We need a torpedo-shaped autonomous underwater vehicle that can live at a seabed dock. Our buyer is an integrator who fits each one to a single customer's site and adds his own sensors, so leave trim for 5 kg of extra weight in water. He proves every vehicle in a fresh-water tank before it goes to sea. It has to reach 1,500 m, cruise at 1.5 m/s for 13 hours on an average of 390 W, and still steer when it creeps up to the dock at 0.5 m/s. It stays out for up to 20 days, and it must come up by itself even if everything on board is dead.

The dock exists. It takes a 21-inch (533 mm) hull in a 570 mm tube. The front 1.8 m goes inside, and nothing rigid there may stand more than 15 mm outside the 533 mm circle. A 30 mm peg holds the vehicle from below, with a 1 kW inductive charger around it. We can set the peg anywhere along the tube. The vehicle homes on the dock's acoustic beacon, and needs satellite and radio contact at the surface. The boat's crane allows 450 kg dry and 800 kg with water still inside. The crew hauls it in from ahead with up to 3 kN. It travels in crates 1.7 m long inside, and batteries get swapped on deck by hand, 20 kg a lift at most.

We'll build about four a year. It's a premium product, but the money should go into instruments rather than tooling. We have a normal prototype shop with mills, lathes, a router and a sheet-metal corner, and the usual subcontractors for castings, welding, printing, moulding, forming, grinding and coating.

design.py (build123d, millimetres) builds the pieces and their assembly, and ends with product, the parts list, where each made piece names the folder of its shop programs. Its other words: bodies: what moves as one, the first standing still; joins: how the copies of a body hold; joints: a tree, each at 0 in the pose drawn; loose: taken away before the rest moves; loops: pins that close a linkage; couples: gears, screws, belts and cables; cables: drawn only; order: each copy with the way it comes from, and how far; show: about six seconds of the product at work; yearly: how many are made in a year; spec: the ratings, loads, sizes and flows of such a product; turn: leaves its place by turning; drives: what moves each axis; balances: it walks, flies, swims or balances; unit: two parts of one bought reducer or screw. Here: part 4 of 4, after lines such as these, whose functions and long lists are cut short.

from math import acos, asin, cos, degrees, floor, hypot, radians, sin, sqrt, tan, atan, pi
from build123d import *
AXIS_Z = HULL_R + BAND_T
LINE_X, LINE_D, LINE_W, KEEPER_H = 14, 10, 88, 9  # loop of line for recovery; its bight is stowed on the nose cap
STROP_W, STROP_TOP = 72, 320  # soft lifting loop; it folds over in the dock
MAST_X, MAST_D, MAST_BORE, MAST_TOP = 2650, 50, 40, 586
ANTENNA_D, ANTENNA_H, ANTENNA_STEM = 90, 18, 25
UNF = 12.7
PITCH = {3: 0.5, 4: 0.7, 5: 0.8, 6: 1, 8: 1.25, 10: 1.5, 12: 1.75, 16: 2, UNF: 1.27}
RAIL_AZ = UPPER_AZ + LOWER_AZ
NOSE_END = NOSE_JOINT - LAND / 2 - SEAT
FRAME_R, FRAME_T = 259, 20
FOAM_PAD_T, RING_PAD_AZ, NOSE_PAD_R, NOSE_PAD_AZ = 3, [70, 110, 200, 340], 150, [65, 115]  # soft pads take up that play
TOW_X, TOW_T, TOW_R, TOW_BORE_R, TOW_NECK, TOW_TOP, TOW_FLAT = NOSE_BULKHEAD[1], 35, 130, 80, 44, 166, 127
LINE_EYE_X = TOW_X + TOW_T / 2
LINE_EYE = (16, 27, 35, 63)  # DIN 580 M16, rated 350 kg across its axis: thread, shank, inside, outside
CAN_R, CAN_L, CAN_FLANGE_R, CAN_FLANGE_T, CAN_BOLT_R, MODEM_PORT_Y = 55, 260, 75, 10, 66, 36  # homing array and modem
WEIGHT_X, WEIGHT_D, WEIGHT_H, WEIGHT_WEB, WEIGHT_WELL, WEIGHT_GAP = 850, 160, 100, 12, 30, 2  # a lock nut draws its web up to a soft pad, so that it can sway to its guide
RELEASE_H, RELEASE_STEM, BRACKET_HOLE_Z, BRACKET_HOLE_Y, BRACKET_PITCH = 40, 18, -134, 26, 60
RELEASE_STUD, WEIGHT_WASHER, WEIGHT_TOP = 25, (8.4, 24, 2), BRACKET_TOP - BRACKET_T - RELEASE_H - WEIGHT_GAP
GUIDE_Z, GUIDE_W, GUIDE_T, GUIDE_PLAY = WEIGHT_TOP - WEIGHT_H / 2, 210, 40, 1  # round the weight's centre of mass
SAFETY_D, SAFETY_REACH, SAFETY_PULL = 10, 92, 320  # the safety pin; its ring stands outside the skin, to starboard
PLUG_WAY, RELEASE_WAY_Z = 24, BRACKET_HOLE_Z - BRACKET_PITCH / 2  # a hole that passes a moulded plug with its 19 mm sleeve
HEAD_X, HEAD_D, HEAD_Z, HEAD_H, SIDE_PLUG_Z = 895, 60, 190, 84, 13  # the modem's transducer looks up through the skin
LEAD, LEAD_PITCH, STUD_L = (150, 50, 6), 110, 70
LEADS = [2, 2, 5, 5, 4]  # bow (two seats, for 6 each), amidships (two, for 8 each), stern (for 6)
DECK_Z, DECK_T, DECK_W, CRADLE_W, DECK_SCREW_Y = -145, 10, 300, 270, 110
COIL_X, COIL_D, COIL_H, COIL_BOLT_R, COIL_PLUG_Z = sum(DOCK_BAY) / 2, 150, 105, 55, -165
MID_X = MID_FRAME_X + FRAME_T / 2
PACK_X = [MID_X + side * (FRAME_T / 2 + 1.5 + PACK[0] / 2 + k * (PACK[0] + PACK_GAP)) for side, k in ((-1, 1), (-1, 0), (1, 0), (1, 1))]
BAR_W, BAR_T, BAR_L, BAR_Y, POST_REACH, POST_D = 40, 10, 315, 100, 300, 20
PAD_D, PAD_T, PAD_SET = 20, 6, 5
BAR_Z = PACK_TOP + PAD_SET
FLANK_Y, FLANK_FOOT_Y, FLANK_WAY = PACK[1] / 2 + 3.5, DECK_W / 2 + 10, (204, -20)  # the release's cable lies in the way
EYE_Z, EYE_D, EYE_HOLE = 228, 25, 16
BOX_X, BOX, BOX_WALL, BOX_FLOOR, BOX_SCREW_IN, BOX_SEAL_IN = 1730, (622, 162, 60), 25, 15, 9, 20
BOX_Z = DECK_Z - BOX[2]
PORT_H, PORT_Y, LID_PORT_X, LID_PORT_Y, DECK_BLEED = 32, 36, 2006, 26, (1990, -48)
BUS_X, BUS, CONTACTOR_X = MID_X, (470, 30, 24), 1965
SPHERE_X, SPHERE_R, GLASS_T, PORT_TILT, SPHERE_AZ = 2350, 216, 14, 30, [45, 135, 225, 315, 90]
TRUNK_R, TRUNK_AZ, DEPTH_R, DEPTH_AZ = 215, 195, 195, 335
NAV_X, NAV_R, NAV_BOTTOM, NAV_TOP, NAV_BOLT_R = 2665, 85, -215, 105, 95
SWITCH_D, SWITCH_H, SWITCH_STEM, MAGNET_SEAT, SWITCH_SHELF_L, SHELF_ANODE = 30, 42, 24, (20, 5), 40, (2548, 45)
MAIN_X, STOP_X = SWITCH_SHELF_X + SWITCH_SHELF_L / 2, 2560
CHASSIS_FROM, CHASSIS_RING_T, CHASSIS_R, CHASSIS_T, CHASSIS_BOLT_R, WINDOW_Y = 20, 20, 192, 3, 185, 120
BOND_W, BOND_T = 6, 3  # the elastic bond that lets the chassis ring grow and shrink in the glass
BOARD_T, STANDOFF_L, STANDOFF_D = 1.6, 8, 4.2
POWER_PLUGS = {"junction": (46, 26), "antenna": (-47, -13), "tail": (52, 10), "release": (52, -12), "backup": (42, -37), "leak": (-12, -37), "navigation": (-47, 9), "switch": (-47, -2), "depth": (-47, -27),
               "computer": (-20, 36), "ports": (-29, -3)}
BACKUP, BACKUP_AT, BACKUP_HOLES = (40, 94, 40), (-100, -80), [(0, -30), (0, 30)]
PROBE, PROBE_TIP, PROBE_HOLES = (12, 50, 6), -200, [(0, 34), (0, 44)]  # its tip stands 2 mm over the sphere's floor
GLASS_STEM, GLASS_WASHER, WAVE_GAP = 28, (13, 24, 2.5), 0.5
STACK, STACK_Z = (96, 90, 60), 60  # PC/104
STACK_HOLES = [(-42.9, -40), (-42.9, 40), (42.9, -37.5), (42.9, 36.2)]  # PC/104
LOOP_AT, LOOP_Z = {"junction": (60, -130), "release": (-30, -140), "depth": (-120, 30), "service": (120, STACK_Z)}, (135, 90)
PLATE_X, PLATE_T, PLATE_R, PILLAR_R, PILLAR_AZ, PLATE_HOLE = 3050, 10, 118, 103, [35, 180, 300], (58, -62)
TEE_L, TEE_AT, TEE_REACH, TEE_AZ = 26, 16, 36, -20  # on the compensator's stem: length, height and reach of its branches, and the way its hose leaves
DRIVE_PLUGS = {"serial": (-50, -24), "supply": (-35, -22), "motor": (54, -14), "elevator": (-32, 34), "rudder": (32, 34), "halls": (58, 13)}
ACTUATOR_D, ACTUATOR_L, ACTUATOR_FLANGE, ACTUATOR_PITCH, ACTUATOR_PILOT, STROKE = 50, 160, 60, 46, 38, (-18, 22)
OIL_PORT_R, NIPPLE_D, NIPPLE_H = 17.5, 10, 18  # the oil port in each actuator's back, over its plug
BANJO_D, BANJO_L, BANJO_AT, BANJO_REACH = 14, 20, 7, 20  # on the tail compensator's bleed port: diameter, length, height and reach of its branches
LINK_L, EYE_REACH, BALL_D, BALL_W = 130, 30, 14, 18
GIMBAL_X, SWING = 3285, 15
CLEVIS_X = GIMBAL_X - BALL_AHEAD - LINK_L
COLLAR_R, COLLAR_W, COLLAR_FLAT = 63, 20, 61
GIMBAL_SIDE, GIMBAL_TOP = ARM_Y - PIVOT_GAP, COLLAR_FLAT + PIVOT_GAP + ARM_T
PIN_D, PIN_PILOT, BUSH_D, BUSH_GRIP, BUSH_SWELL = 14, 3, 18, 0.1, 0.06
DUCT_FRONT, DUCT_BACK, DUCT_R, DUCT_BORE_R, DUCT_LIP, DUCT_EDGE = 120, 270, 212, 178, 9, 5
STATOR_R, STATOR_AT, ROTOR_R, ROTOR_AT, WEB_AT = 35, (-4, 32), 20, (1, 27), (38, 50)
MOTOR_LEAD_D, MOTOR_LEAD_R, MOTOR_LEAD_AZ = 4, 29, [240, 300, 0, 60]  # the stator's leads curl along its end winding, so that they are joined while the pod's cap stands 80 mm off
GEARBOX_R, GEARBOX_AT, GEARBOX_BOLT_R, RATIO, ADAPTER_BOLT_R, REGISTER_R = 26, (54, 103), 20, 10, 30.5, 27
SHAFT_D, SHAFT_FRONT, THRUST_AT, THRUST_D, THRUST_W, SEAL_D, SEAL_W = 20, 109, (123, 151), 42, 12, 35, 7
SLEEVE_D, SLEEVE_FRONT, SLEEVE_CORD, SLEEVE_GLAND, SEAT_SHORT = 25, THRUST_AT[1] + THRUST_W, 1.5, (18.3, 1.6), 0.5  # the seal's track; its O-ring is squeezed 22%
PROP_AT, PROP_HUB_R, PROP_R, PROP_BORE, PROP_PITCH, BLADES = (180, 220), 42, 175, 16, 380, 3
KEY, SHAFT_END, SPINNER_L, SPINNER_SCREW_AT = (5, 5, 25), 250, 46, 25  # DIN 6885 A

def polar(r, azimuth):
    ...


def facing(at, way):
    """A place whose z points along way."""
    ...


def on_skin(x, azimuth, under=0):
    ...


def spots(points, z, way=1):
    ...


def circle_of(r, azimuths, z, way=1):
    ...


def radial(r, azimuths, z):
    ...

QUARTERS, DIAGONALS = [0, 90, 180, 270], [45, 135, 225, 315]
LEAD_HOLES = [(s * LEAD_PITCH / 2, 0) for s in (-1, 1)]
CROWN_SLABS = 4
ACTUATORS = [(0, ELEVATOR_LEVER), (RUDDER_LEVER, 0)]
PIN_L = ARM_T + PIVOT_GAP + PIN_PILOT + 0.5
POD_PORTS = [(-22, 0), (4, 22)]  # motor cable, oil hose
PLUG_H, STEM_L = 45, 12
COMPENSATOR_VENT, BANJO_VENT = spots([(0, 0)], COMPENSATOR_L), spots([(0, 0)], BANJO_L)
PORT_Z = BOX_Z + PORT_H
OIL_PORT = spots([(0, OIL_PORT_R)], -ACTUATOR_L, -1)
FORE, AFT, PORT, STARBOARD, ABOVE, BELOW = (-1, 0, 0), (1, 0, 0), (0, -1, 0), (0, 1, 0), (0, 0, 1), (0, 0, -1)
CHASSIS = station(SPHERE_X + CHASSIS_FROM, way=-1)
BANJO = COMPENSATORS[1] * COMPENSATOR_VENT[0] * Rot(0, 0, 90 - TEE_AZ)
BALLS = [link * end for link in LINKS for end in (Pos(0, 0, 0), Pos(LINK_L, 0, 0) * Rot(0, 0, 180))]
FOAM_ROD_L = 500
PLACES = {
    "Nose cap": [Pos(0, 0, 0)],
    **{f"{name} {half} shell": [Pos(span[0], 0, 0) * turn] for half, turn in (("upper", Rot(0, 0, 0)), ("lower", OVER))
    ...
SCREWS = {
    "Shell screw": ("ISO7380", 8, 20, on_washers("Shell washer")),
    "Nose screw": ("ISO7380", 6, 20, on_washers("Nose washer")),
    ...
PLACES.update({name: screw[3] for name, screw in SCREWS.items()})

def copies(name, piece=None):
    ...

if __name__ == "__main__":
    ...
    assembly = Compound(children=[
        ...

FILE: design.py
        *copies("Adapter screw"),  # Adapter screw
        *copies("Hub screw"),  # Hub screw
        *copies("Duct screw"),  # Duct screw
        *copies("Fairing screw"),  # Fairing screw
        *copies("Spinner screw"),  # Spinner screw
    ])


# ---------------------------------------------------------------- pieces
def made(material, finish, *names):
    return {name: {"folder": name.lower().replace(" ", "_"), "material": material, "finish": finish} for name in names}


def bought(what, finish, material, grams, *threads):
    return {"bought": what, "finish": finish, "material": material, "grams": grams, "threads": list(threads)}


def thread(male, d, place, length):
    return {"male": male, "d": d, "pitch": PITCH[d], "from": tuple(place.position), "to": tuple((place * Pos(0, 0, -length)).position)}


def stud(d, length=STEM_L, top=0):
    return thread(True, d, Pos(0, 0, top), length)


def tapped(d, places, depth):
    return [thread(False, d, place, depth) for place in places]


ALUMINIUM, SHEET, STAINLESS, ACETAL, TITANIUM = "aluminium 6061-T6", "aluminium 5052-H32", "stainless steel 316", "acetal (POM)", "titanium grade 2"
ANODISED, BLACK, WHITE, RUBBER, ROPE = "#1e2024 anodised aluminium", "black plastic", "white plastic", "black rubber", "#b9c4b4 fabric"
CONNECTOR = bought("wet-mate bulkhead connector 1/2-20 UNF with face seal and keyed plug, 25 A", RUBBER, STAINLESS, 60, stud(UNF))
ACTUATOR = "oil-filled subsea linear actuator 1000 N, 40 mm stroke, 1.5 A stepper motor, self-locking lead screw, absolute potentiometer, M6 oil port"
MOTOR = "frameless brushless motor 70 x 26, 30 V, 0.7 N m rated at 3000 rpm and 9.3 A, 1.7 N m peak at 23 A, 500 W peak, with Hall sensor encoder"
GEARBOX = f"planetary gearbox 52 mm, {RATIO}:1, 15 N m"
ROD_END = "stainless rod end M6 female, PTFE lined, 25 degrees of tilt"
THRUST_BEARING = "angular contact ball bearing 7004, 20 x 42 x 12"

PIECES = {
    **made("ABS", "#f0d818 plastic", "Nose cap", *(name for name in PLACES if name.endswith(" shell"))),
    **made(ALUMINIUM, ANODISED, "Socket ring", "Spigot ring", "Docking rail", "Mid rail", "Tail stringer", "Nose frame", "Lifting frame", "Mast foot", "Tail bulkhead", "Yoke arm", "Gimbal ring",
           "Elevator horn", "Rudder horn", "Motor housing", "Pod cap", "Bearing housing", "Controller housing", "Controller cap", "Spinner"),
    **made(ALUMINIUM, "aluminium", "Tie bar", "Tow plate", "Clamp post", "Clamp bar", "Pack deck", "Navigation shelf", "Mast shelf", "Switch shelf", "Actuator plate", "Pillar", "Gearbox adapter"),
    **made(SHEET, "aluminium", "Release bracket", "Transducer bracket", "Chassis plate", "Board tray"),
    **made("aluminium A356", "#2a2a30 paint", "Vane hub", "Propeller"),
    **made(STAINLESS, "stainless steel", "Band", "Lifting eye", "Pivot pin", "Push rod", "Rotor shaft", "Propeller shaft", "Seal sleeve"),
    **made("mild steel S235", "grey paint", "Drop weight"),
    **made("HDPE", WHITE, "Nose bulkhead", "Weight guide", "Deck cradle", "Sphere cradle", "Tail frame"),
    **made("HDPE", BLACK, "Duct"),
    **made(ACETAL, BLACK, "Pod fairing", "Latch socket", "Docking deck"),
    **made(ACETAL, WHITE, "Junction box", "Pivot bush"),
    **made("PVC", BLACK, "Mast", "Chassis ring"),
    **made("FR4", "green plastic", "Power board", "Drive board"),
    **made("foam", "#e6dcc0 plastic", *(name for name in PLACES if name.endswith(" foam"))),
    **{name: {"bought": f"{standard} M{d}x{length}", "material": STAINLESS, "finish": "stainless steel"} for name, (standard, d, length, _) in SCREWS.items()},
    **{name: {"bought": what, "material": STAINLESS, "finish": "stainless steel"} for name, what in {
        "Index pin": "ISO2338 6x30", "Guide pin": "ISO2338 10x40", "Release nut": "ISO4035 M12", "Pinger nut": "ISO4035 M12", "Penetrator nut": "ISO4035 M12",
        "Chassis standoff": "STANDOFF M3x8", "Tray standoff": "STANDOFF M3x8", "Through rod": f"ROD M10x{FOAM_ROD_L}", "Rod washer": "ISO7089 M10", "Rod nut": "ISO7040 M10",
        "Shell washer": "ISO7089 M8", "Tie washer": "ISO7089 M8", "Shelf washer": "ISO7089 M6", "Nose washer": "ISO7089 M6", "Box washer": "ISO7089 M6", "Link nut": "ISO4035 M6",
        "Transducer nut": "ISO4035 M12", "Switch nut": "ISO4035 M12", "Keeper nut": "ISO4035 M6", "Weight nut": "ISO7040 M8", "Trim nut": "ISO7040 M8", "Trim stud": f"ROD M8x{STUD_L}", "Collar washer": "ISO7089 M8",
        "Deck washer": "ISO7089 M6", "Coil washer": "ISO7089 M6", "Penetrator washer": "ISO7089 M12", "Wave washer": "DIN137 M12", "Shaft washer": "ISO7089 M12", "Shaft nut": "ISO7040 M12"}.items()},
    "Glass washer": {"bought": "NYLON M12", "material": "PA6"},
    "Rotor bearing inner": {"bought": "BEARING 6000"},
    "Rotor bearing outer": {"bought": "BEARING 6000"},
    "Clamp pad": {"bought": f"FOOT {PAD_D}x{PAD_T}", "material": "rubber EPDM"},
    "Foam pad": bought(f"self-adhesive pad {PAD_D} x {FOAM_PAD_T}, soft silicone rubber", RUBBER, "silicone rubber", 1),
    "Sway pad": bought(f"soft rubber washer 8 x {WEIGHT_WELL} x {WEIGHT_GAP}", RUBBER, "rubber EPDM", 2),
    "Pod O-ring": {"bought": "ORING 68x2.5", "material": "rubber NBR"},
    "Sleeve O-ring": {"bought": f"ORING {PROP_BORE}x{SLEEVE_CORD}", "material": "rubber NBR"},
    "Controller O-ring": {"bought": "ORING 90x2.5", "material": "rubber NBR"},
    "Thrust bearing inner": bought(THRUST_BEARING, "steel", "bearing steel 100Cr6", 25),
    "Thrust bearing outer": bought(THRUST_BEARING, "steel", "bearing steel 100Cr6", 42),
    "Shaft seal": bought("radial lip seal DIN 3760 25 x 35 x 7", RUBBER, "rubber NBR", 6),
    "Key": bought("parallel key DIN 6885 A 5 x 5 x 25", "stainless steel", STAINLESS, 5),
    "Motor stator": bought(MOTOR, "copper", "electrical steel M270-35A", 480),
    "Motor rotor": bought(MOTOR, "steel", "mild steel S235", 200),
    "Gearbox case": bought(GEARBOX, "steel", "steel C45", 400, *tapped(5, circle_of(GEARBOX_BOLT_R, QUARTERS, GEARBOX_AT[1]), 10)),
    "Gearbox input": bought(GEARBOX, "steel", "steel C45", 40),
    "Gearbox output": bought(GEARBOX, "steel", "steel C45", 170),
    "Actuator case": bought(ACTUATOR, ANODISED, ALUMINIUM, 950, *tapped(6, OIL_PORT, 11)),
    "Actuator rod": bought(ACTUATOR, "stainless steel", STAINLESS, 250, *tapped(6, [facing((BALL_W / 2, 0, CLEVIS_X - PLATE_X), FORE)], 7)),
    "Rod end": bought(ROD_END, "stainless steel", STAINLESS, 17, *tapped(6, [facing((EYE_REACH, 0, 0), AFT)], 14)),
    "Rod end ball": bought(ROD_END, "stainless steel", STAINLESS, 10),
    "Box connector": bought("wet-mate bulkhead connector 1/2-20 UNF x 25 with face seal and keyed plug, four 25 A contacts", RUBBER, STAINLESS, 70, stud(UNF, BOX_WALL)),
    "Box O-ring": bought("O-ring 435 x 2.5", RUBBER, "rubber NBR", 8),
    "Bleed screw": bought("sealing screw M6 with an O-ring under its head", "stainless steel", STAINLESS, 5, stud(6, 9)),
    "Deck connector": CONNECTOR,
    "Controller connector": CONNECTOR,
    "Relief valve": bought("pressure relief valve 1/2-20 UNF with face seal, opens outward at 0.3 bar, with pull for venting by hand, for 2000 m", "stainless steel", STAINLESS, 30, stud(UNF)),
    "Pod connector": CONNECTOR,
    "Pack socket": bought("flanged blind-mate underwater connector with face seal, two 30 A contacts, serial and enable pins", RUBBER, STAINLESS, 60),
    "Penetrator": bought("wet-mate bulkhead connector M12 for glass housings, with keyed plug, 10 A", RUBBER, TITANIUM, 50, stud(12, GLASS_STEM)),
    "Vacuum port": bought("vacuum port M12 with cap", "stainless steel", TITANIUM, 35, stud(12, GLASS_STEM)),
    "Service port": bought("wet-mate bulkhead connector M12 for glass housings, 8 contacts for Ethernet, console and reset, with dummy plug", RUBBER, TITANIUM, 50, stud(12, GLASS_STEM)),
    "Blanking plug": bought("blanking bolt M12 with face seal, for glass housings", "stainless steel", TITANIUM, 28, stud(12, GLASS_STEM)),
    "Oil nipple": bought("hose coupling 1/2-20 UNF with face seal and crimped ferrule for 8 mm hose", "stainless steel", STAINLESS, 35, stud(UNF)),
    "Compensator": bought("spring-loaded oil compensator 0.15 l, 0.4 bar, with level mark and M6 bleed port", BLACK, ACETAL, 400, stud(UNF, 18), *tapped(6, COMPENSATOR_VENT, 11)),
    "Hose tee": bought("swivel tee 1/2-20 UNF female with seal, crimped ferrule for 8 mm hose and capped self-sealing fill coupling", "stainless steel", STAINLESS, 85, *tapped(UNF, spots([(0, 0)], 0, -1), 10)),
    "Oil banjo": bought("double banjo fitting M6 with seals, two crimped ferrules for 6 mm hose and M6 bleed port", "stainless steel", STAINLESS, 28, stud(6, 9), *tapped(6, BANJO_VENT, 11)),
    "Actuator nipple": bought("swivel hose coupling M6 with face seal and crimped ferrule for 6 mm hose", "stainless steel", STAINLESS, 9, stud(6, 9)),
    "Fill coupling": bought("self-sealing oil fill coupling 1/2-20 UNF with face seal and cap", "stainless steel", STAINLESS, 65, stud(UNF)),
    "Battery pack": bought("pressure-tolerant lithium-polymer battery pack 30 V 50 Ah 1500 Wh in a hard sealed case, with handle, socket, protection, output switch with enable input, fuse and thermistor", "dark grey plastic", "ABS", 14300),
    "Fuse block": bought("pressure-tolerant two-pole bus bar with signal terminals and fuses: 50 A, 4 x 30 A, 25 A, 7.5 A, 3 A", "#b03020 plastic", "PA6-GF30", 700),
    "Contactor": bought("oil-immersible DC contactor 50 A, 30 V coil", BLACK, "PA6-GF30", 160),
    "Hemisphere": bought("glass instrument housing 432 x 14, one half, ground and drilled", "clear", "glass", 8600),
    "Sphere cushion": bought("endless rubber cord 312 x 10", RUBBER, "rubber EPDM", 95),
    "Computer": bought("PC/104 computer stack 5 V 10 W: processor card with Ethernet and console, serial card with eight separately isolated and surge-protected RS-485 ports, storage card", "green plastic", "FR4", 400, *tapped(3, spots(STACK_HOLES, 0, -1), 7)),
    "Navigation unit": bought("inertial navigation unit with Doppler velocity log, 30 V 45 W, titanium case", "stainless steel", TITANIUM, 18000),
    "Homing array": bought("ultra-short-baseline homing sonar, 30 V 15 W", BLACK, TITANIUM, 8000),
    "Modem": bought("acoustic modem, 30 V 20 W", "dark grey paint", TITANIUM, 6000),
    "Modem transducer": bought("potted remote transducer of the acoustic modem, with wet-mate socket", BLACK, "rubber CR", 550, stud(12, RELEASE_STEM)),
    "Charging coil": bought("potted inductive charging coil 1 kW with rectifier, 33 V, and wet-mate socket with four 25 A contacts", BLACK, "copper", 5500, *tapped(6, circle_of(COIL_BOLT_R, DIAGONALS, 0), 12)),
    "Release": bought("burn-wire release with wet-mate socket and 30-day corroding link, 20 to 33 V, 1 A at 30 V", BLACK, ACETAL, 160, stud(12, RELEASE_STEM, RELEASE_STEM), stud(8, RELEASE_STUD, -RELEASE_H)),
    "Depth sensor": bought("quartz depth sensor, 12 V", "stainless steel", TITANIUM, 250, stud(12, 20)),
    "Stop switch": bought("potted magnetic stop switch with wet-mate socket, latching, 30 V 1 A", "#b03020 plastic", ACETAL, 80, stud(12, SWITCH_STEM)),
    "Main switch": bought("potted magnetic on/off switch with wet-mate socket, latching, 30 V 1 A", BLACK, ACETAL, 80, stud(12, SWITCH_STEM)),
    "Backup battery": bought("primary lithium battery 30 V 1.5 Ah (10 x CR123A) in a case, with fuse protection and keyed plug", "dark grey plastic", "ABS", 215, *tapped(3, spots(BACKUP_HOLES, 0, -1), 7)),
    "Leak probe": bought("two-electrode leak probe with keyed plug", WHITE, ACETAL, 6, *tapped(3, spots(PROBE_HOLES, 0, -1), PROBE[2])),
    "Pinger": bought("self-contained acoustic locating beacon, switched on by water", WHITE, ACETAL, 45, stud(12, 16)),
    "Strobe": bought("self-contained recovery strobe", "#dfe6dc plastic", "PC", 110, stud(12)),
    "Antenna": bought("potted GPS, satellite and radio antenna with its transceivers, 12 V", "light grey plastic", "PVC", 170),
    "Anode": bought("zinc anode 64 x 24 x 8", "zinc", "zinc", 65),
    "Trim weight": bought("lead trim weight 0.5 kg", "grey paint", "lead", 495),
    **dict.fromkeys(("Trim washer", "Weight washer"), bought("large washer ISO 7093 M8", "stainless steel", STAINLESS, 6)),
    "Safety pin": bought("ball-detent pin 10 x 210 with long handle and pull ring", "stainless steel", STAINLESS, 205),
    "Grommet": bought("split rubber cable bush for a 24 mm hole and a 6 mm cable", RUBBER, "rubber EPDM", 7),
    "Motor cable grommet": bought("split rubber cable bush for a 24 mm hole", RUBBER, "rubber EPDM", 6),
    "Chassis bond": bought(f"neutral-cure silicone adhesive, laid {BOND_W} wide and {BOND_T} thick", "light grey rubber", "silicone rubber", 25),
    "Equator tape": bought("self-adhesive butyl sealing tape, 50 wide", RUBBER, "rubber", 110),
    "Pod anode": bought("zinc button anode 20 x 10 with M6 stud", "zinc", "zinc", 24, stud(6, 9)),
    "Bearing shim": bought("shim ring DIN 988 30 x 42, chosen to leave 0.05 of end play", "steel", "spring steel", 3),
    "Line eye": bought("forged stainless eye bolt DIN 580 M16", "stainless steel", STAINLESS, 280, stud(*LINE_EYE[:2])),
    "Line keeper": bought("snap clip for 10 mm line with M6 stud, lets go at 50 N", BLACK, ACETAL, 4, stud(6, 13)),
    "Frame anode": bought("zinc button anode 24 x 20 with M6 stud", "zinc", "zinc", 65, stud(6, 9)),
}
PLANNED_THREADS = {
    "Pivot pin": [stud(8, 8, -PIN_L - 2)],
    "Gimbal ring": tapped(8, radial(GIMBAL_SIDE - PIN_PILOT, [0, 180], 0), 10),
    "Motor housing": tapped(8, radial(COLLAR_FLAT - PIN_PILOT, [90, 270], 0), 11),
    "Propeller shaft": [stud(12, SHAFT_END - PROP_AT[1] - 2, SHAFT_END)],
    "Spinner": tapped(12, spots([(0, 0)], 18, -1), 14),
}
for name, threads in PLANNED_THREADS.items():
    PIECES[name]["threads"] = threads


# ---------------------------------------------------------------- order of assembly
def named(name, *numbers):
    return [f"{name}-{n}" for n in numbers or range(1, len(PLACES[name]) + 1)]


def every(*names):
    return [copy for name in names for copy in named(name)]


def put(what, way=None, travel=80):
    step = {"put": [what] if isinstance(what, str) else what}
    return {**step, "from": way, "travel": travel} if way else step


def drive_in(name, *numbers, travel=None):
    """Steps for copies that go in along their own axes; parallel ones share a step."""
    ways = {}
    for copy in named(name, *numbers):
        place = PLACES[name][int(copy.rpartition("-")[2]) - 1]
        ways.setdefault(tuple(round(v, 6) + 0.0 for v in place.z_axis.direction), []).append(copy)
    return [put(group, way, travel or (SCREWS[name][2] + 4 if name in SCREWS else 26)) for way, group in ways.items()]


def shelf_screws(*numbers):
    return [*drive_in("Shelf washer", *numbers), *drive_in("Shelf screw", *numbers)]


def glass_nuts(*numbers):
    return [step for name in ("Glass washer", "Penetrator washer", "Wave washer", "Penetrator nut") for step in drive_in(name, *numbers)]


def collar_on(n, way):
    screws = range(3 * n - 2, 3 * n + 1)
    return [put(f"Collar foam-{n}", way), *drive_in("Collar washer", *screws), *drive_in("Collar screw", *screws)]


def trim_on():
    """With the lower shells off, leads, washers and nuts are brought up from below and slid onto their studs."""
    def from_below(name, heights):
        return [{"put": [copy], "path": [list(place.z_axis.direction * (STUD_L - FRAME_T + 2 - high)), [0, 0, -280]]} for copy, place, high in zip(named(name), PLACES[name], heights)]

    tops = [count * LEAD[2] for count in LEADS for _ in LEAD_HOLES]
    return [*from_below("Trim weight", [k * LEAD[2] for count in LEADS for k in range(count)]), *from_below("Trim washer", tops), *from_below("Trim nut", tops)]


def in_turn(names, way, travel):
    return [put(name, way, travel) for name in names]


def rails_in(name):
    return [put(copy, (0, *polar(1, a))) for copy, a in zip(named(name), RAIL_AZ)]


def group(name, *steps):
    return {"group": name, "steps": list(steps)}


def bearing(name, n):
    return [f"{name} bearing inner-{n}", f"{name} bearing outer-{n}"]


ORDER = [
    group("rotor", put("Rotor shaft-1"), put("Motor rotor-1", FORE), put(bearing("Rotor", 1), FORE), put(bearing("Rotor", 2), AFT)),
    group("output shaft", put("Propeller shaft-1"), put(bearing("Thrust", 1), FORE), put(bearing("Thrust", 2), AFT, 110), put("Sleeve O-ring-1", AFT, 100), put("Seal sleeve-1", AFT, 100)),
    group("gearbox", put(every("Gearbox case", "Gearbox input", "Gearbox output")), put("Gearbox adapter-1", AFT), *drive_in("Gearbox screw")),
    group("pod tail", put("Bearing housing-1"), put("Pod O-ring-2", FORE), put("Bearing shim-1", FORE), put("@output shaft", FORE, 150), put("Shaft seal-1", AFT, 100), put("@gearbox", FORE), *drive_in("Adapter screw")),
    group("pod cap", put("Pod cap-1"), put("Pod O-ring-1", AFT), *drive_in("Pod connector"), *drive_in("Oil nipple"), *drive_in("Bleed screw", 2), *drive_in("Pod anode")),
    group("gimbal", put("Gimbal ring-1"), put("Pivot bush-3", ABOVE, 25), put("Pivot bush-4", BELOW, 25)),
    *[group(f"arm {n}", put(f"Yoke arm-{n}"), put(f"Pivot bush-{n}", way)) for n, way in ((1, STARBOARD), (2, PORT))],
    *[group(f"link {n}", put(f"Push rod-{n}"), put(f"Link nut-{2 * n - 1}", FORE), put(f"Link nut-{2 * n}", AFT),
            *(put([f"Rod end-{k}", f"Rod end ball-{k}"], way) for k, way in ((2 * n - 1, FORE), (2 * n, AFT)))) for n in (1, 2)],
    group("board tray", put("Board tray-1"), put(named("Tray standoff"), BELOW)),
    group("controller", put("Controller cap-1"), put("Controller O-ring-1", AFT), *drive_in("Controller connector"), *drive_in("Relief valve"), put("@board tray", AFT), *drive_in("Tray screw"),
          put("Drive board-1", ABOVE), *drive_in("Drive board screw"), put("Controller housing-1", AFT, 180), *drive_in("Controller cap screw")),
    group("actuator plate", put("Actuator plate-1"), *(put([f"Actuator case-{n}", f"Actuator rod-{n}"], FORE, 100) for n in (1, 2)), *drive_in("Actuator screw"), *drive_in("Actuator nipple"),
          *drive_in("Compensator", 2), *drive_in("Oil banjo"), *drive_in("Bleed screw", 4), *drive_in("Hose tee"), *drive_in("Motor cable grommet"), put("@controller", FORE, 250), *drive_in("Controller screw")),
    group("tail unit", put("Motor housing-1"), put("Motor stator-1", FORE), put("@rotor", FORE, 110), put("@pod cap", FORE), *drive_in("Pod cap screw"), put("@pod tail", AFT, 100),
          put("@gimbal", AFT, 300), *drive_in("Pivot pin", 3, 4, travel=40), put("Elevator horn-1", FORE), *drive_in("Elevator horn screw"), put("Rudder horn-1", FORE), *drive_in("Rudder horn screw"),
          put("@link 1", FORE), put("@link 2", FORE), *drive_in("Link screw"),
          put("Pod fairing-1", AFT, 240), *drive_in("Fairing screw", travel=40), put("Vane hub-1", AFT, 130), *drive_in("Hub screw", travel=60), put("Key-1", STARBOARD),
          put("Propeller-1", AFT), put("Shaft washer-1", AFT), put("Shaft nut-1", AFT), put("Spinner-1", AFT), *drive_in("Spinner screw", travel=40), put("Duct-1", AFT, 170), *drive_in("Duct screw", travel=50),
          put("@arm 1", PORT), put("@arm 2", STARBOARD), *drive_in("Pivot pin", 1, 2, travel=40), put("Tail bulkhead-1", FORE), *drive_in("Yoke screw"),
          put(named("Pillar"), FORE), put("@actuator plate", FORE), *drive_in("Pillar screw"), *drive_in("Clevis screw")),
    group("chassis", put("Chassis plate-1"), put(named("Chassis standoff"), AFT), put("Power board-1", FORE), *drive_in("Power board screw"), put("Computer-1", FORE), *drive_in("Computer screw"),
          put(every("Backup battery", "Leak probe"), FORE), *drive_in("Backup screw"), *drive_in("Probe screw")),
    group("fore hemisphere", put("Hemisphere-1"), *drive_in("Penetrator", 1, 2, 3, travel=32), *drive_in("Vacuum port", travel=32), *drive_in("Service port", travel=32), *glass_nuts(1, 2, 3, 4, 5)),
    group("sphere", put("Hemisphere-2"), *drive_in("Penetrator", 4, 5, 6, 7, travel=32), *drive_in("Blanking plug", travel=32), *glass_nuts(6, 7, 8, 9, 10),
          {"put": ["Chassis bond-1"], "in_place": "poured"}, put("Chassis ring-1", FORE), put("@chassis", FORE),
          *drive_in("Chassis screw"), put("@fore hemisphere", FORE), {"put": ["Equator tape-1"], "in_place": "wound"}),
    group("mast shelf", put("Mast shelf-1"), put("Stop switch-1", ABOVE), *drive_in("Switch nut", 1)),
    group("switch shelf", put("Switch shelf-1"), put("Main switch-1", ABOVE), *drive_in("Switch nut", 2)),
    group("fore cradle", put("Sphere cradle-1"), put("@switch shelf", FORE), *shelf_screws(9, 10), *collar_on(1, AFT)),
    group("tail section", put("Navigation shelf-1"), *drive_in("Frame anode", 2), put("Navigation unit-1", BELOW, 330), *drive_in("Navigation screw"), put("Tail frame-1", AFT), *shelf_screws(1, 2),
          put("@mast shelf", ABOVE), *shelf_screws(3, 4), put("Sphere cradle-2", FORE), *shelf_screws(5, 6, 7, 8), *drive_in("Trim screw"), *collar_on(2, FORE),
          *in_turn(named("Side foam", 1, 3), STARBOARD, 150), *in_turn(named("Side foam", 2, 4), PORT, 150), *drive_in("Through rod", travel=FOAM_ROD_L + 20),
          *in_turn(every("Waist foam", "Stern foam", "Tip foam"), AFT, 290), *drive_in("Rod washer"), *drive_in("Rod nut"),
          put("Sphere cushion-2", FORE), put("@sphere", FORE, 120), put("Sphere cushion-1", FORE, 100), put("@fore cradle", FORE, 160), *drive_in("Depth sensor"),
          *rails_in("Tail stringer"), *drive_in("Frame screw", travel=60), put("Spigot ring-3", FORE), *drive_in("Spigot ring screw", 9, 10, 11, 12),
          put("@tail unit", AFT, 330), *drive_in("Bulkhead screw")),  # trunk and serial cable are locked to the controller on the bench; their forward plugs are drawn through to the open bays
    group("box lid", put("Pack deck-1"), *drive_in("Guide pin"), *drive_in("Pack socket"), *drive_in("Pack socket screw"), *drive_in("Deck connector"), put(named("Clamp post"), ABOVE), *drive_in("Post screw")),
    group("pack deck", put("Junction box-1"), put(every("Fuse block", "Contactor"), ABOVE), *drive_in("Block screw", travel=60), *drive_in("Box connector", travel=30), *drive_in("Fill coupling"),
          put("Box O-ring-1", ABOVE), put("@box lid", ABOVE, 150), *drive_in("Box washer"), *drive_in("Box screw")),  # the lid's leads are plugged to the bus while it stands 150 mm off
    *[group(f"socket ring {n}", put(f"Socket ring-{n}"), *drive_in("Index pin", n, travel=50)) for n in (1, 2, 3)],
    group("docking section", put("Docking deck-1"), put("Charging coil-1", BELOW), put("Latch socket-1", BELOW, 120), *drive_in("Coil washer"), *drive_in("Coil screw"), *drive_in("Latch screw"),
          put("Deck cradle-1", FORE), put("Deck cradle-2", AFT), *drive_in("Deck washer", 1, 2, 3, 4), *drive_in("Deck screw", 1, 2, 3, 4),
          put("Spigot ring-1", FORE), *drive_in("Cradle screw", 1, 2), *rails_in("Docking rail"), *drive_in("Spigot ring screw", 1, 2, 3, 4),
          *in_turn(named("Docking foam"), AFT, 240), put("@socket ring 2", AFT), *drive_in("Socket ring screw", 1, 2, 3, 4), *drive_in("Cradle screw", 3, 4)),
    group("release", put("Release bracket-1"), put("Release-1", BELOW), put("Release nut-1", ABOVE), *drive_in("Grommet")),
    group("transducer", put("Transducer bracket-1"), put("Modem transducer-1", ABOVE), put("Transducer nut-1", BELOW)),
    group("tow plate", put("Tow plate-1"), *drive_in("Line eye"), *drive_in("Frame anode", 1)),
    group("nose section", put("Nose frame-1"), put("@socket ring 1", AFT), *drive_in("Nose frame screw"),
          put("@release", FORE), put("@transducer", FORE), *drive_in("Bracket screw"), put("Weight guide-1", FORE), *drive_in("Guide screw"), *drive_in("Trim stud", 1, 2, 3, 4),
          put(named("Foam pad", 9, 10), FORE), put(named("Tie bar"), FORE), *drive_in("Tie screw"),
          *in_turn(every("Bow foam", "Nose foam", "Shoulder foam")[::-1], FORE, 800), put("@tow plate", FORE), *drive_in("Tow screw"),
          put("Nose bulkhead-1", FORE), *drive_in("Tie washer"), *drive_in("Bow screw"),
          put("Homing array-1", FORE, 330), put("Modem-1", AFT, 330), *drive_in("Instrument screw")),
    *[group(f"clamp {n}", put(f"Clamp bar-{n}"), put(named("Clamp pad", 2 * n - 1, 2 * n), BELOW)) for n in (1, 2, 3, 4)],
    group("mast", put("Mast foot-1"), put("Mast-1", ABOVE)),
    group("lifting frame", put("Lifting frame-1"), *drive_in("Lifting eye")),
    group("aft hatch", put("Aft upper shell-1"), *drive_in("Pinger"), *drive_in("Pinger nut")),
    group("nose cap", put("Nose cap-1"), *drive_in("Line keeper"), *drive_in("Keeper nut")),
    put("@pack deck"), put("@lifting frame", FORE, 360), *drive_in("Bleed screw", 1), *drive_in("Compensator", 1), *drive_in("Bleed screw", 3), *drive_in("Trim stud", 5, 6, 7, 8), *drive_in("Frame anode", 3),
    put("Deck cradle-3", FORE), put("Deck cradle-4", AFT), *drive_in("Deck washer", 5, 6, 7, 8), *drive_in("Deck screw", 5, 6, 7, 8),
    *rails_in("Mid rail"), *drive_in("Lifting frame screw"),
    put("Spigot ring-2", FORE), *drive_in("Spigot ring screw", 5, 6, 7, 8), put("@socket ring 3", AFT), *drive_in("Socket ring screw", 5, 6, 7, 8), *drive_in("Cradle screw", 5, 6, 7, 8),
    put("@tail section", AFT), put("@docking section", FORE), put("@nose section", FORE), *drive_in("Joint screw"),
    put(named("Battery pack"), ABOVE, 420),
    *({"put": [f"@clamp {n}"], "turn": {"at": [MID_X + way * FRAME_T / 2, 0, AXIS_Z + BAR_Z + BAR_T], "axis": [0, -way, 0], "angle": 2}, "path": [[way * 12, 0, 0], [0, 0, 220]]}
      for n, way in enumerate((-1, -1, 1, 1), 1)), *drive_in("Clamp screw"),
    put(named("Foam pad", 1, 2, 3, 4), AFT, 20), put(named("Foam pad", 5, 6, 7, 8), FORE, 20),
    *(put(copy, STARBOARD if k < CROWN_SLABS else PORT, 120) for name in ("Fore flank foam", "Aft flank foam") for k, copy in enumerate(named(name))),
    *in_turn(every("Fore crown foam", "Aft crown foam"), ABOVE, 200), *trim_on(),
    *in_turn([f"{name} lower shell-1" for name in ("Nose", "Docking", "Fore", "Aft", "Tail")], BELOW, 300),
    *in_turn([*(f"{name} upper shell-1" for name in ("Nose", "Docking", "Fore", "Tail")), "@aft hatch"], ABOVE, 300), put("@nose cap", FORE, 120),
    *drive_in("Shell washer"), *drive_in("Shell screw"), *drive_in("Nose washer"), *drive_in("Nose screw"), put(named("Band", 1, 2, 3), ABOVE, 300), put(named("Band", 4, 5, 6), BELOW, 300), *drive_in("Band screw"),
    *drive_in("Anode"), *drive_in("Anode screw"), *drive_in("Strobe", travel=50), put("@mast", ABOVE), *drive_in("Mast screw", travel=50), put("Antenna-1", ABOVE),
    *in_turn(every("Sway pad", "Drop weight", "Weight washer", "Weight nut"), BELOW, 140), put("Safety pin-1", STARBOARD, SAFETY_PULL),
]


# ---------------------------------------------------------------- cables
def lifted(point):
    return [round(v, 3) for v in Vector(point) + Vector(0, 0, AXIS_Z)]


def cable(d, *points, body="hull", finish=RUBBER, then=()):
    """Straight runs through the points, joined by bends of 3.4 diameters' radius."""
    points = [Vector(p) for p in points]
    ways = [(b - a).normalized() for a, b in zip(points, points[1:])]
    through = [(points[0], ways[0])]
    for corner, before, after in zip(points[1:], ways, ways[1:]):
        reach = 3.4 * d * tan(radians(before.get_angle(after)) / 2)
        through += [(corner - before * reach, before), (corner + after * reach, after)]
    through.append((points[-1], ways[-1]))
    return {"d": d, "finish": finish, "through": [[body, lifted(p), list(way)] for p, way in through] + [[on, lifted(p), way] for on, p, way in then]}


def tip(name, n=1, out=PLUG_H):
    """A point on the axis of a fitting."""
    return (PLACES[name][n - 1] * Pos(0, 0, out)).position


def leaving(name, n=1, run=28, out=PLUG_H):
    return [tip(name, n, out), tip(name, n, out + run)]


def entering(name, n=1, run=28, out=PLUG_H):
    return leaving(name, n, run, out)[::-1]


def side_tip(name, r, run=0, z=SIDE_PLUG_Z):
    """A point on the axis of a unit's side plug."""
    return (PLACES[name][0] * Pos(r - 1 + PLUG_H + run, 0, z)).position


def on_chassis(*point):
    return (CHASSIS * Pos(*point)).position


def switch_lead(name):
    """Out of a switch, and down past the shelf's edge."""
    corner = side_tip(name, SWITCH_D / 2, 18)
    return [side_tip(name, SWITCH_D / 2), corner, corner - Vector(0, 0, 45)]


def pack_leads(k):
    """A pack socket's two power leads and its signal lead; each lies in a hairpin, so that the box can be let down."""
    x, way = PACK_X[k], 1 if k < 2 else -1
    power = [(0, 3, DECK_Z), (0, 3, -159), (0, 50, -159), (75, 50, -159), (75, 32, -184), (10, 32, -184), (10, BUS[1] / 2, -184)]
    signal = [(4.5, 0, DECK_Z), (4.5, 0, -153), (14, -35, -153), (70, -35, -153), (70, 35, -153), (24, 35, -153), (24, 0, -153), (24, 0, BUS_TOP)]
    return [cable(d, *[(x + way * dx, side * y, z) for dx, y, z in points], finish=colour)
            for d, points, side, colour in ((4, power, -1, "red plastic"), (4, power, 1, BLACK), (2, signal, 1, "grey plastic"))]


def on_board(name, at, high=0):
    return (PLACES[name][0] * Pos(*at, BOARD_T + high)).position


def service_loop(name):
    return [on_chassis(*LOOP_AT[name], z) for z in LOOP_Z]


def sphere_wire(n, plug_name, z=0):
    """From a penetrator to the power board; the aft ones pass the chassis's windows, and the fore ones lie in loops."""
    start = leaving("Penetrator", n, -20, -GLASS_STEM)
    y = WINDOW_Y if start[0].Y > 0 else -WINDOW_Y
    over = on_board("Power board", POWER_PLUGS[plug_name], 35)
    way = [(SPHERE_X + 60, y, z), (over.X, y, z)] if start[0].X > SPHERE_X else service_loop(plug_name)
    return cable(3, *start, *way, over, on_board("Power board", POWER_PLUGS[plug_name]), finish="grey plastic")


def chassis_pair(plug_name, x, y, high, over):
    """Two wires from a unit on the chassis plate to the pins of its plug on the power board."""
    px, py = POWER_PLUGS[plug_name]
    return [cable(1.5, *[on_chassis(x + pin, y, z) for z in (CHASSIS_T + high, STANDOFF_L + BOARD_T + over + pin)], *[on_board("Power board", (px + pin, py), z) for z in (over + pin, 0)], finish=colour)
            for pin, colour in ((-1.25, "red plastic"), (1.25, BLACK))]


def controller_wire(n, plug_name, d, high):
    over = on_board("Drive board", DRIVE_PLUGS[plug_name], high)
    return cable(d, *leaving("Controller connector", n, -27, -STEM_L), over, on_board("Drive board", DRIVE_PLUGS[plug_name]), finish="red plastic")

def motor_lead():
    """From the pod's connector round the end winding, and into it."""
    *curl, end = [polar(MOTOR_LEAD_R, a) for a in MOTOR_LEAD_AZ]
    winding = GIMBAL_X + STATOR_AT[0]
    return cable(MOTOR_LEAD_D, tip("Pod connector", 1, -STEM_L), *[(winding - MOTOR_LEAD_D / 2, *at) for at in (POD_PORTS[0], *curl)], (winding, *end), body="pod", finish="red plastic")


def actuator_hose(n):
    """Oil from the tail's compensator holds the actuator at sea pressure, and makes up what its rod displaces."""
    ferrule, corner = ((BANJO * Pos(*polar(BANJO_REACH + run, 90 * (n - 1)), BANJO_AT)).position for run in (0, 22))
    bend, nipple = entering("Actuator nipple", n, 26, NIPPLE_H)
    return cable(6, ferrule, corner, (bend.X, corner.Y, corner.Z), bend, nipple, finish="clear")


TRUNK_Y, TRUNK_Z = polar(TRUNK_R, TRUNK_AZ)
BUS_TOP, BUS_ENDS, LANE_Y = BOX_Z + BOX_FLOOR + BUS[2], (BUS_X - BUS[0] / 2, BUS_X + BUS[0] / 2), 99
BOX_ENDS, POLES = [BOX_X + s * (BOX[0] / 2 - BOX_WALL) for s in (-1, 1)], [(-3, "red plastic"), (3, BLACK)]
PAST_SPHERE = [(SPHERE_X + x, *polar(r, TRUNK_AZ)) for x, r in ((-130, TRUNK_R), (0, SPHERE_R + 14), (130, TRUNK_R))]
BOX_WIRES = [  # size, and the hairpin from the deck connector: hotel feed to the bus, coil leads to the contactor
    (3, [(LID_PORT_X, -LID_PORT_Y, -164), (LID_PORT_X, -50, -164), (1988, -50, -178), (1918, -50, -178), (1918, -50, -155), (1985, -50, -155), (1985, -28, -155), (1918, -28, -155), (1918, -6, -155), (1918, -6, BUS_TOP)]),
    (2, [(LID_PORT_X, -LID_PORT_Y, -160), (LID_PORT_X, 50, -160), (1920, 50, -160), (1920, 34, -160), (CONTACTOR_X, 34, -160), (CONTACTOR_X, 19, -160)]),
]
# The recovery line is a spliced loop through the line eye. Its bight is only stowed in the keeper: a boat hook pulls it out, and then both legs lead from the eye, clear of the skin
BIGHT, IN_EYE = on_skin(LINE_X, 90, -KEEPER_H).position, (LINE_EYE_X - (LINE_EYE[2] - LINE_D) / 2, TOW_TOP + LINE_EYE[3] / 2 + 5)
LINE_LEG = [(IN_EYE[0], 0, IN_EYE[1]), *[(x, LINE_W / 2, z) for x, z in (IN_EYE, (60, 148), (-4, 110), (BIGHT.X, BIGHT.Z))]]
# Supply rails
#   30 V bus (27 to 33 V): four packs in parallel, through their sockets and 30 A fuses to the bus bar in the junction box; the charging coil, set to 1 kW and at most 37 A, feeds it through a 50 A fuse,
#   with two contacts and two 4 mm2 cores a pole, and 6 mm2 leads in the box
#   the main switch closes the packs' enable loop. While it is open their output switches are off, and bus and sockets are dead; a pack limits its own current until the volts match
#   30 V drive rail, 20 A peak: bus, 25 A fuse, contactor, 10 mm trunk, drive board. The magnetic stop switch and the watchdog lie in series with the contactor's coil
#   30 V hotel rail, 3.5 A: bus, 7.5 A fuse, 8 mm cable, power board; navigation unit 1.7 A (3 A fuse), contactor's coil 0.15 A (0.5 A fuse). The nose trunk (2 A) has a 3 A fuse on the bus
#   12 V 1 A and 5 V 3 A from the power board: antenna and depth sensor (a 0.5 A fuse each); computer (2 A)
#   reserve rail: the hotel rail or the 30 V backup battery, each through a diode, for the burn wire (1.1 A, 2 A fuse) by a cable of its own; cold cells at 2.35 V give it 22.5 V
#   both leads of the burn wire are switched, so it is dead until it is fired; its idle return is the sea electrode by which the watchdog senses ground faults
#   the backup battery is cut off until the watchdog arms it for a dive and reads it under a test load; it feeds the watchdog's own 5 V regulator and the leak probe only when the bus has failed
#   pinger and strobe carry their own cells; the release's 30-day corroding link, renewed for each deployment of up to 20 days, drops the weight if all else is dead
#   12 V 0.5 A and 5 V 0.5 A on the drive board: gate drivers; logic, Hall sensors and potentiometers
# Loads
#   propeller motor, 0.075 N m/A and 23.6 V of back EMF at 3000 rpm; 23 A peak in the phases, held to 500 W (18.5 A) from the rail: three half bridges on the drive board, 9 mm cable with the Hall sensors' cores; no brake
#   elevator and rudder actuators, 1.5 A a phase: a DRV8825 each on the drive board, 6 mm cables with the potentiometers' cores; their screws lock themselves
#   drive board, navigation unit, depth sensor, antenna, packs, and the nose trunk (modem and homing array): an isolated RS-485 port each on the computer's serial card,
#   through the power board's port header and their own cables; no port shares a line with another, and the drive board's takes its ground from that board alone
#   service port: Ethernet, console and reset of the computer, on the sphere's fore side, reached from above like the packs
CABLES = [
    cable(10, *leaving("Box connector", 4, 36), (2122, TRUNK_Y, TRUNK_Z), *PAST_SPHERE,
          (2560, TRUNK_Y, TRUNK_Z), (2560, -LANE_Y, TRUNK_Z), (2705, -LANE_Y, TRUNK_Z), *entering("Controller connector", 2, 45)),
    cable(8, *leaving("Deck connector", 1, 30), *entering("Penetrator", 1, 36)),
    cable(6, *leaving("Penetrator", 2, 34), (2090, *FLANK_WAY), (1335, *FLANK_WAY), (1305, 185, -80), (1050, 185, -80), (1040, 0, RELEASE_WAY_Z),
          (950, 0, RELEASE_WAY_Z), *[side_tip("Release", 20, run, -RELEASE_H / 2) for run in (18, 0)]),
    cable(5, *leaving("Box connector", 1, 36), (2122, 135, -130), (2140, 145, 0), (MAIN_X, 145, 100), *switch_lead("Main switch")[::-1]),
    cable(6, *leaving("Depth sensor", 1, 26, 80), *entering("Penetrator", 3, 50)),
    cable(6, *leaving("Penetrator", 4, 22), (2650, LANE_Y, 175), (NAV_X + 40, 0, 175), (NAV_X + 40, 0, NAV_TOP + PLUG_H)),
    cable(6, *leaving("Penetrator", 5, 22), (MAST_X, 0, 150), tip("Antenna", 1, -ANTENNA_STEM)),
    cable(6, *leaving("Penetrator", 6, 20), (2705, -LANE_Y, -LANE_Y), *entering("Controller connector", 1, 45)),
    cable(5, *leaving("Penetrator", 7, 26), (2598, LANE_Y, -10), (2568, 45, 70), (STOP_X, -30, 150), *switch_lead("Stop switch")[::-1]),
    cable(6, *leaving("Controller connector", 3, 25), *entering("Actuator case", 1, -60, -ACTUATOR_L - PLUG_H)),
    cable(6, *leaving("Controller connector", 4, 25), *entering("Actuator case", 2, -60, -ACTUATOR_L - PLUG_H)),
    # Motor cable and oil hose cross the bay behind the actuator plate in free bights, over 30 mm longer than full helm asks
    cable(9, *leaving("Controller connector", 5, 33), (2777, *PLATE_HOLE), (3092, *PLATE_HOLE), (3092, -30, -55), then=[("pod", tip("Pod connector"), AFT)]),
    cable(8, *[(PLACES["Hose tee"][0] * Pos(TEE_REACH + run, 0, TEE_AT + aft)).position for run, aft in ((0, 0), (62, 0), (62, 40))], finish="clear", then=[("pod", tip("Oil nipple", 1, 24), AFT)]),
    *[actuator_hose(n) for n in (1, 2)],
    cable(11, *leaving("Box connector", 2, 32), (1295, -PORT_Y, -86), *[side_tip("Charging coil", COIL_D / 2, run, z - DECK_Z) for run, z in ((39, -86), (39, COIL_PLUG_Z), (0, COIL_PLUG_Z))]),
    cable(8, *leaving("Box connector", 3, 50), (1335, 0, 0), tip("Modem", 1, CAN_FLANGE_T + PLUG_H)),
    cable(8, tip("Modem", 1, -CAN_L - PLUG_H), tip("Homing array", 1, -CAN_L - PLUG_H)),
    cable(6, *[(NOSE_END + CAN_FLANGE_T + PLUG_H + x, -MODEM_PORT_Y, z) for x, z in ((0, 0), (21, 0), (21, 42), (-25, 42))], *[side_tip("Modem transducer", HEAD_D / 2, run) for run in (66, 0)]),
    *[lead for k in range(len(PACK_X)) for lead in pack_leads(k)],
    cable(6, (BUS_ENDS[1], 0, PORT_Z), (CONTACTOR_X - 19, 0, PORT_Z), finish="red plastic"),
    cable(5, *[(x, y, PORT_Z) for x, y in ((CONTACTOR_X + 13.4, -13.4), (CONTACTOR_X + PORT_Y - 3, 3 - PORT_Y), (BOX_ENDS[1], 3 - PORT_Y))], finish="red plastic"),
    cable(5, *[(x, y, PORT_Z) for x, y in ((BOX_ENDS[1], -3 - PORT_Y), (CONTACTOR_X - 25, -3 - PORT_Y), (BUS_ENDS[1] - 10, -BUS[1] / 2))], finish=BLACK),
    *[cable(5, (BOX_ENDS[0], y - PORT_Y, PORT_Z), *[(BUS_ENDS[0] + 10 - y, side, PORT_Z) for side in (y - PORT_Y, -BUS[1] / 2)], finish=colour) for y, colour in POLES],
    cable(3, *leaving("Box connector", 3, -20, -BOX_WALL), (BOX_ENDS[0] + 20, BUS[1] / 2, PORT_Z), finish="grey plastic"),
    cable(3, *leaving("Box connector", 1, -14, -BOX_WALL), (1990, 44, PORT_Z), (1880, 44, PORT_Z), (1880, BUS[1] / 2, PORT_Z), finish="grey plastic"),
    *[cable(d, tip("Deck connector", 1, -STEM_L), *points, finish="grey plastic") for d, points in BOX_WIRES],
    *[sphere_wire(n + 1, name, z) for n, (name, z) in enumerate([("junction", 0), ("release", 0), ("depth", 0), ("navigation", 12), ("antenna", 12), ("tail", -12), ("switch", -12)])],
    cable(4, on_board("Power board", POWER_PLUGS["computer"]), on_board("Power board", POWER_PLUGS["computer"], 28), (CHASSIS * Pos(-20, STACK_Z - 43, 37.6)).position, finish="grey plastic"),
    cable(4, *[on_board("Power board", POWER_PLUGS["ports"], z) for z in (0, 24)], on_chassis(POWER_PLUGS["ports"][0], STACK_Z - 43, STANDOFF_L + BOARD_T + 24), finish="grey plastic"),
    cable(4, *leaving("Service port", 1, -20, -GLASS_STEM), *service_loop("service"), *[on_chassis(0, STACK_Z, z) for z in (LOOP_Z[1], CHASSIS_T + 54)], finish="grey plastic"),
    *chassis_pair("backup", BACKUP_AT[0], -112, BACKUP[2], 46),
    *chassis_pair("leak", 0, PROBE_TIP + 24, PROBE[2], 20),
    *[controller_wire(n + 1, *wire) for n, wire in enumerate([("serial", 2, 12), ("supply", 5, 34), ("elevator", 3, 30), ("rudder", 3, 34), ("motor", 5, 30)])],
    controller_wire(5, "halls", 2, 24),
    motor_lead(),
    cable(LINE_D, *LINE_LEG, *[(x, -y, z) for x, y, z in LINE_LEG[::-1]], finish=ROPE),  # recovery line
    cable(LINE_D, *[(MID_X + s * STROP_W / 2, 0, z) for s, z in ((0, EYE_Z), (1, EYE_Z), (1, STROP_TOP), (-1, STROP_TOP), (-1, EYE_Z), (0, EYE_Z))], finish=ROPE),  # lifting strop of HMPE rope, spliced
]

PIVOT = lifted((GIMBAL_X, 0, 0))
product = {
    "name": "Torpedo-shaped autonomous underwater vehicle (AUV), 21-inch docking version",
    "yearly": 4,
    "pieces": PIECES,
    "bodies": {
        "hull": ["Pack deck-1"],
        "gimbal": [*every("Gimbal ring", "Elevator horn", "Elevator horn screw"), *named("Pivot pin", 1, 2), *named("Pivot bush", 3, 4), "Rod end ball-2", "Link screw-1"],
        "pod": [*every("Motor housing", "Pod cap", "Motor stator", "Gearbox case", "Gearbox adapter", "Bearing housing", "Pod fairing", "Vane hub", "Duct", "Rotor bearing outer",
                       "Thrust bearing outer", "Pod O-ring", "Shaft seal", "Pod connector", "Oil nipple", "Rudder horn", "Rudder horn screw", "Pod cap screw", "Gearbox screw",
                       "Adapter screw", "Hub screw", "Duct screw", "Fairing screw", "Pod anode", "Bearing shim"), *named("Pivot pin", 3, 4), "Rod end ball-4", "Link screw-2", "Bleed screw-2"],
        "rotor": every("Rotor shaft", "Motor rotor", "Rotor bearing inner", "Gearbox input"),
        "propeller": every("Propeller shaft", "Seal sleeve", "Sleeve O-ring", "Thrust bearing inner", "Gearbox output", "Key", "Propeller", "Shaft washer", "Shaft nut", "Spinner", "Spinner screw"),
        "elevator rod": ["Actuator rod-1", "Rod end ball-1", "Clevis screw-1"],
        "elevator link": ["Push rod-1", "Rod end-1", "Rod end-2", "Link nut-1", "Link nut-2"],
        "rudder rod": ["Actuator rod-2", "Rod end ball-3", "Clevis screw-2"],
        "rudder link": ["Push rod-2", "Rod end-3", "Rod end-4", "Link nut-3", "Link nut-4"],
        "safety pin": ["Safety pin-1"],
    },
    "joins": [
        # Dowels are pressed in with retaining compound, and the standoffs are of the self-clinching kind
        *[[f"Index pin-{n}", f"Socket ring-{n}", "press"] for n in (1, 2, 3)],
        *[[copy, seat, "press"] for name, seat in (("Guide pin", "Pack deck-1"), ("Chassis standoff", "Chassis plate-1"), ("Tray standoff", "Board tray-1"), ("Shaft seal", "Bearing housing-1"), ("Grommet", "Release bracket-1"),
                                                   ("Motor cable grommet", "Actuator plate-1"), ("Lifting eye", "Lifting frame-1"),
                                                   ("Rotor bearing inner", "Rotor shaft-1"), ("Thrust bearing inner", "Propeller shaft-1")) for copy in named(name)],
        *[[bush, seat, "press"] for bush, seat in zip(named("Pivot bush"), ["Yoke arm-1", "Yoke arm-2", "Gimbal ring-1", "Gimbal ring-1"])],
        ["Motor stator-1", "Motor housing-1", "glue"], ["Motor rotor-1", "Rotor shaft-1", "glue"], ["Chassis ring-1", "Chassis bond-1", "glue"], ["Chassis bond-1", "Hemisphere-2", "glue"],
        ["Mast-1", "Mast foot-1", "glue"], ["Antenna-1", "Mast-1", "glue"], *[["Equator tape-1", half, "glue"] for half in named("Hemisphere")],  # a vacuum holds the halves together, and the tape seals them
        *[[pad, f"Clamp bar-{k // 2 + 1}", "glue"] for k, pad in enumerate(named("Clamp pad"))],
        *[[pad, ("Spigot ring-2", "Socket ring-3", "Nose frame-1")[k // len(RING_PAD_AZ)], "glue"] for k, pad in enumerate(named("Foam pad"))],
        *[[a, b, "glue"] for block in (every("Nose foam", "Shoulder foam"), *map(named, ("Docking foam", "Fore crown foam", "Aft crown foam"))) for a, b in zip(block, block[1:])],  # slabs are bonded into blocks
        *[[f"{name}-{n}", f"{name}-{n + 1}", "glue"] for name in ("Fore flank foam", "Aft flank foam") for n in range(1, 2 * CROWN_SLABS) if n != CROWN_SLABS],
    ],
    "joints": [
        {"name": "elevator", "type": "hinge", "on": "hull", "moves": "gimbal", "at": PIVOT, "axis": STARBOARD, "range": [-SWING, SWING]},
        {"name": "rudder", "type": "hinge", "on": "gimbal", "moves": "pod", "at": PIVOT, "axis": ABOVE, "range": [-SWING, SWING]},
        {"name": "propeller", "type": "hinge", "on": "pod", "moves": "propeller", "at": lifted((GIMBAL_X + THRUST_AT[1], 0, 0)), "axis": AFT},
        {"name": "rotor", "type": "hinge", "on": "pod", "moves": "rotor", "at": PIVOT, "axis": AFT},
        {"name": "elevator rod", "type": "slide", "on": "hull", "moves": "elevator rod", "at": lifted((PLATE_X, *ACTUATORS[0])), "axis": AFT, "range": STROKE},
        {"name": "elevator link", "type": "hinge", "on": "elevator rod", "moves": "elevator link", "at": lifted(BALLS[0].position), "axis": STARBOARD, "range": [-10, 10]},  # it has ball ends, but only swings in one plane
        {"name": "rudder rod", "type": "slide", "on": "hull", "moves": "rudder rod", "at": lifted((PLATE_X, *ACTUATORS[1])), "axis": AFT, "range": STROKE},
        {"name": "rudder link", "type": "ball", "on": "rudder rod", "moves": "rudder link", "at": lifted(BALLS[2].position), "axis": AFT, "range": {"tilt": [-10, 10], "lean": [-10, 10], "turn": [-5, 5]}},
        {"name": "safety pin", "type": "slide", "on": "hull", "moves": "safety pin", "at": lifted((WEIGHT_X, 0, GUIDE_Z)), "axis": STARBOARD, "range": [0, SAFETY_PULL], "loose": True},  # in for deck and crane work, pulled at launch
    ],
    "loops": [
        {"between": ["elevator link", "gimbal"], "at": lifted(BALLS[1].position), "axis": STARBOARD},
        {"between": ["rudder link", "pod"], "type": "ball", "at": lifted(BALLS[3].position), "axis": ABOVE},
    ],
    "couples": [{"follows": "rotor", "drive": "propeller", "ratio": RATIO, "between": ["Gearbox input-1", "Gearbox output-1"], "unit": True}],
    "drives": [
        {"joint": "elevator", "by": ["Actuator case-1", "Actuator rod-1"], "rated": 40, "peak": 49, "speed": 15, "brake": False},  # peak: the actuator's 1000 N on the shortest lever of the swing
        {"joint": "rudder", "by": ["Actuator case-2", "Actuator rod-2"], "rated": 35, "peak": 37, "speed": 15, "brake": False},
        {"joint": "propeller", "by": ["Motor stator-1", "Motor rotor-1"], "rated": 6, "peak": 15, "speed": 1800, "brake": False},
    ],
    "balances": True,  # it swims, trimmed level and 3 kg light, its centre of buoyancy 38 mm over its centre of mass; on deck it lies in a cradle
    "cables": CABLES,  # the oil hoses, the recovery line and the strop are listed with the cables
    "order": ORDER,  # cables are plugged in, pod, actuators and junction box filled with oil and bled, and the sphere pumped down on the way
    "show": [
        {"move": {"propeller": -360}, "seconds": 1, "steady": True},
        *[{"move": {"propeller": -360 * (k + 2), "elevator": e * SWING, "rudder": r * SWING}, "seconds": 1, "steady": True} for k, (e, r) in enumerate([(1, 0), (-1, 0), (0, 1), (0, -1), (0, 0)])],
    ],
    # Housings and syntactic foam bear the rated depth. With 181 l of that foam (70 kg) the vehicle weighs 381 kg and displaces 384 kg of sea water
    "spec": {"grams": 360000, "size": [GIMBAL_X + DUCT_BACK, None, None], "volts": 30, "watts": 390, "run_hours": 13, "depth_m": 1500},
}
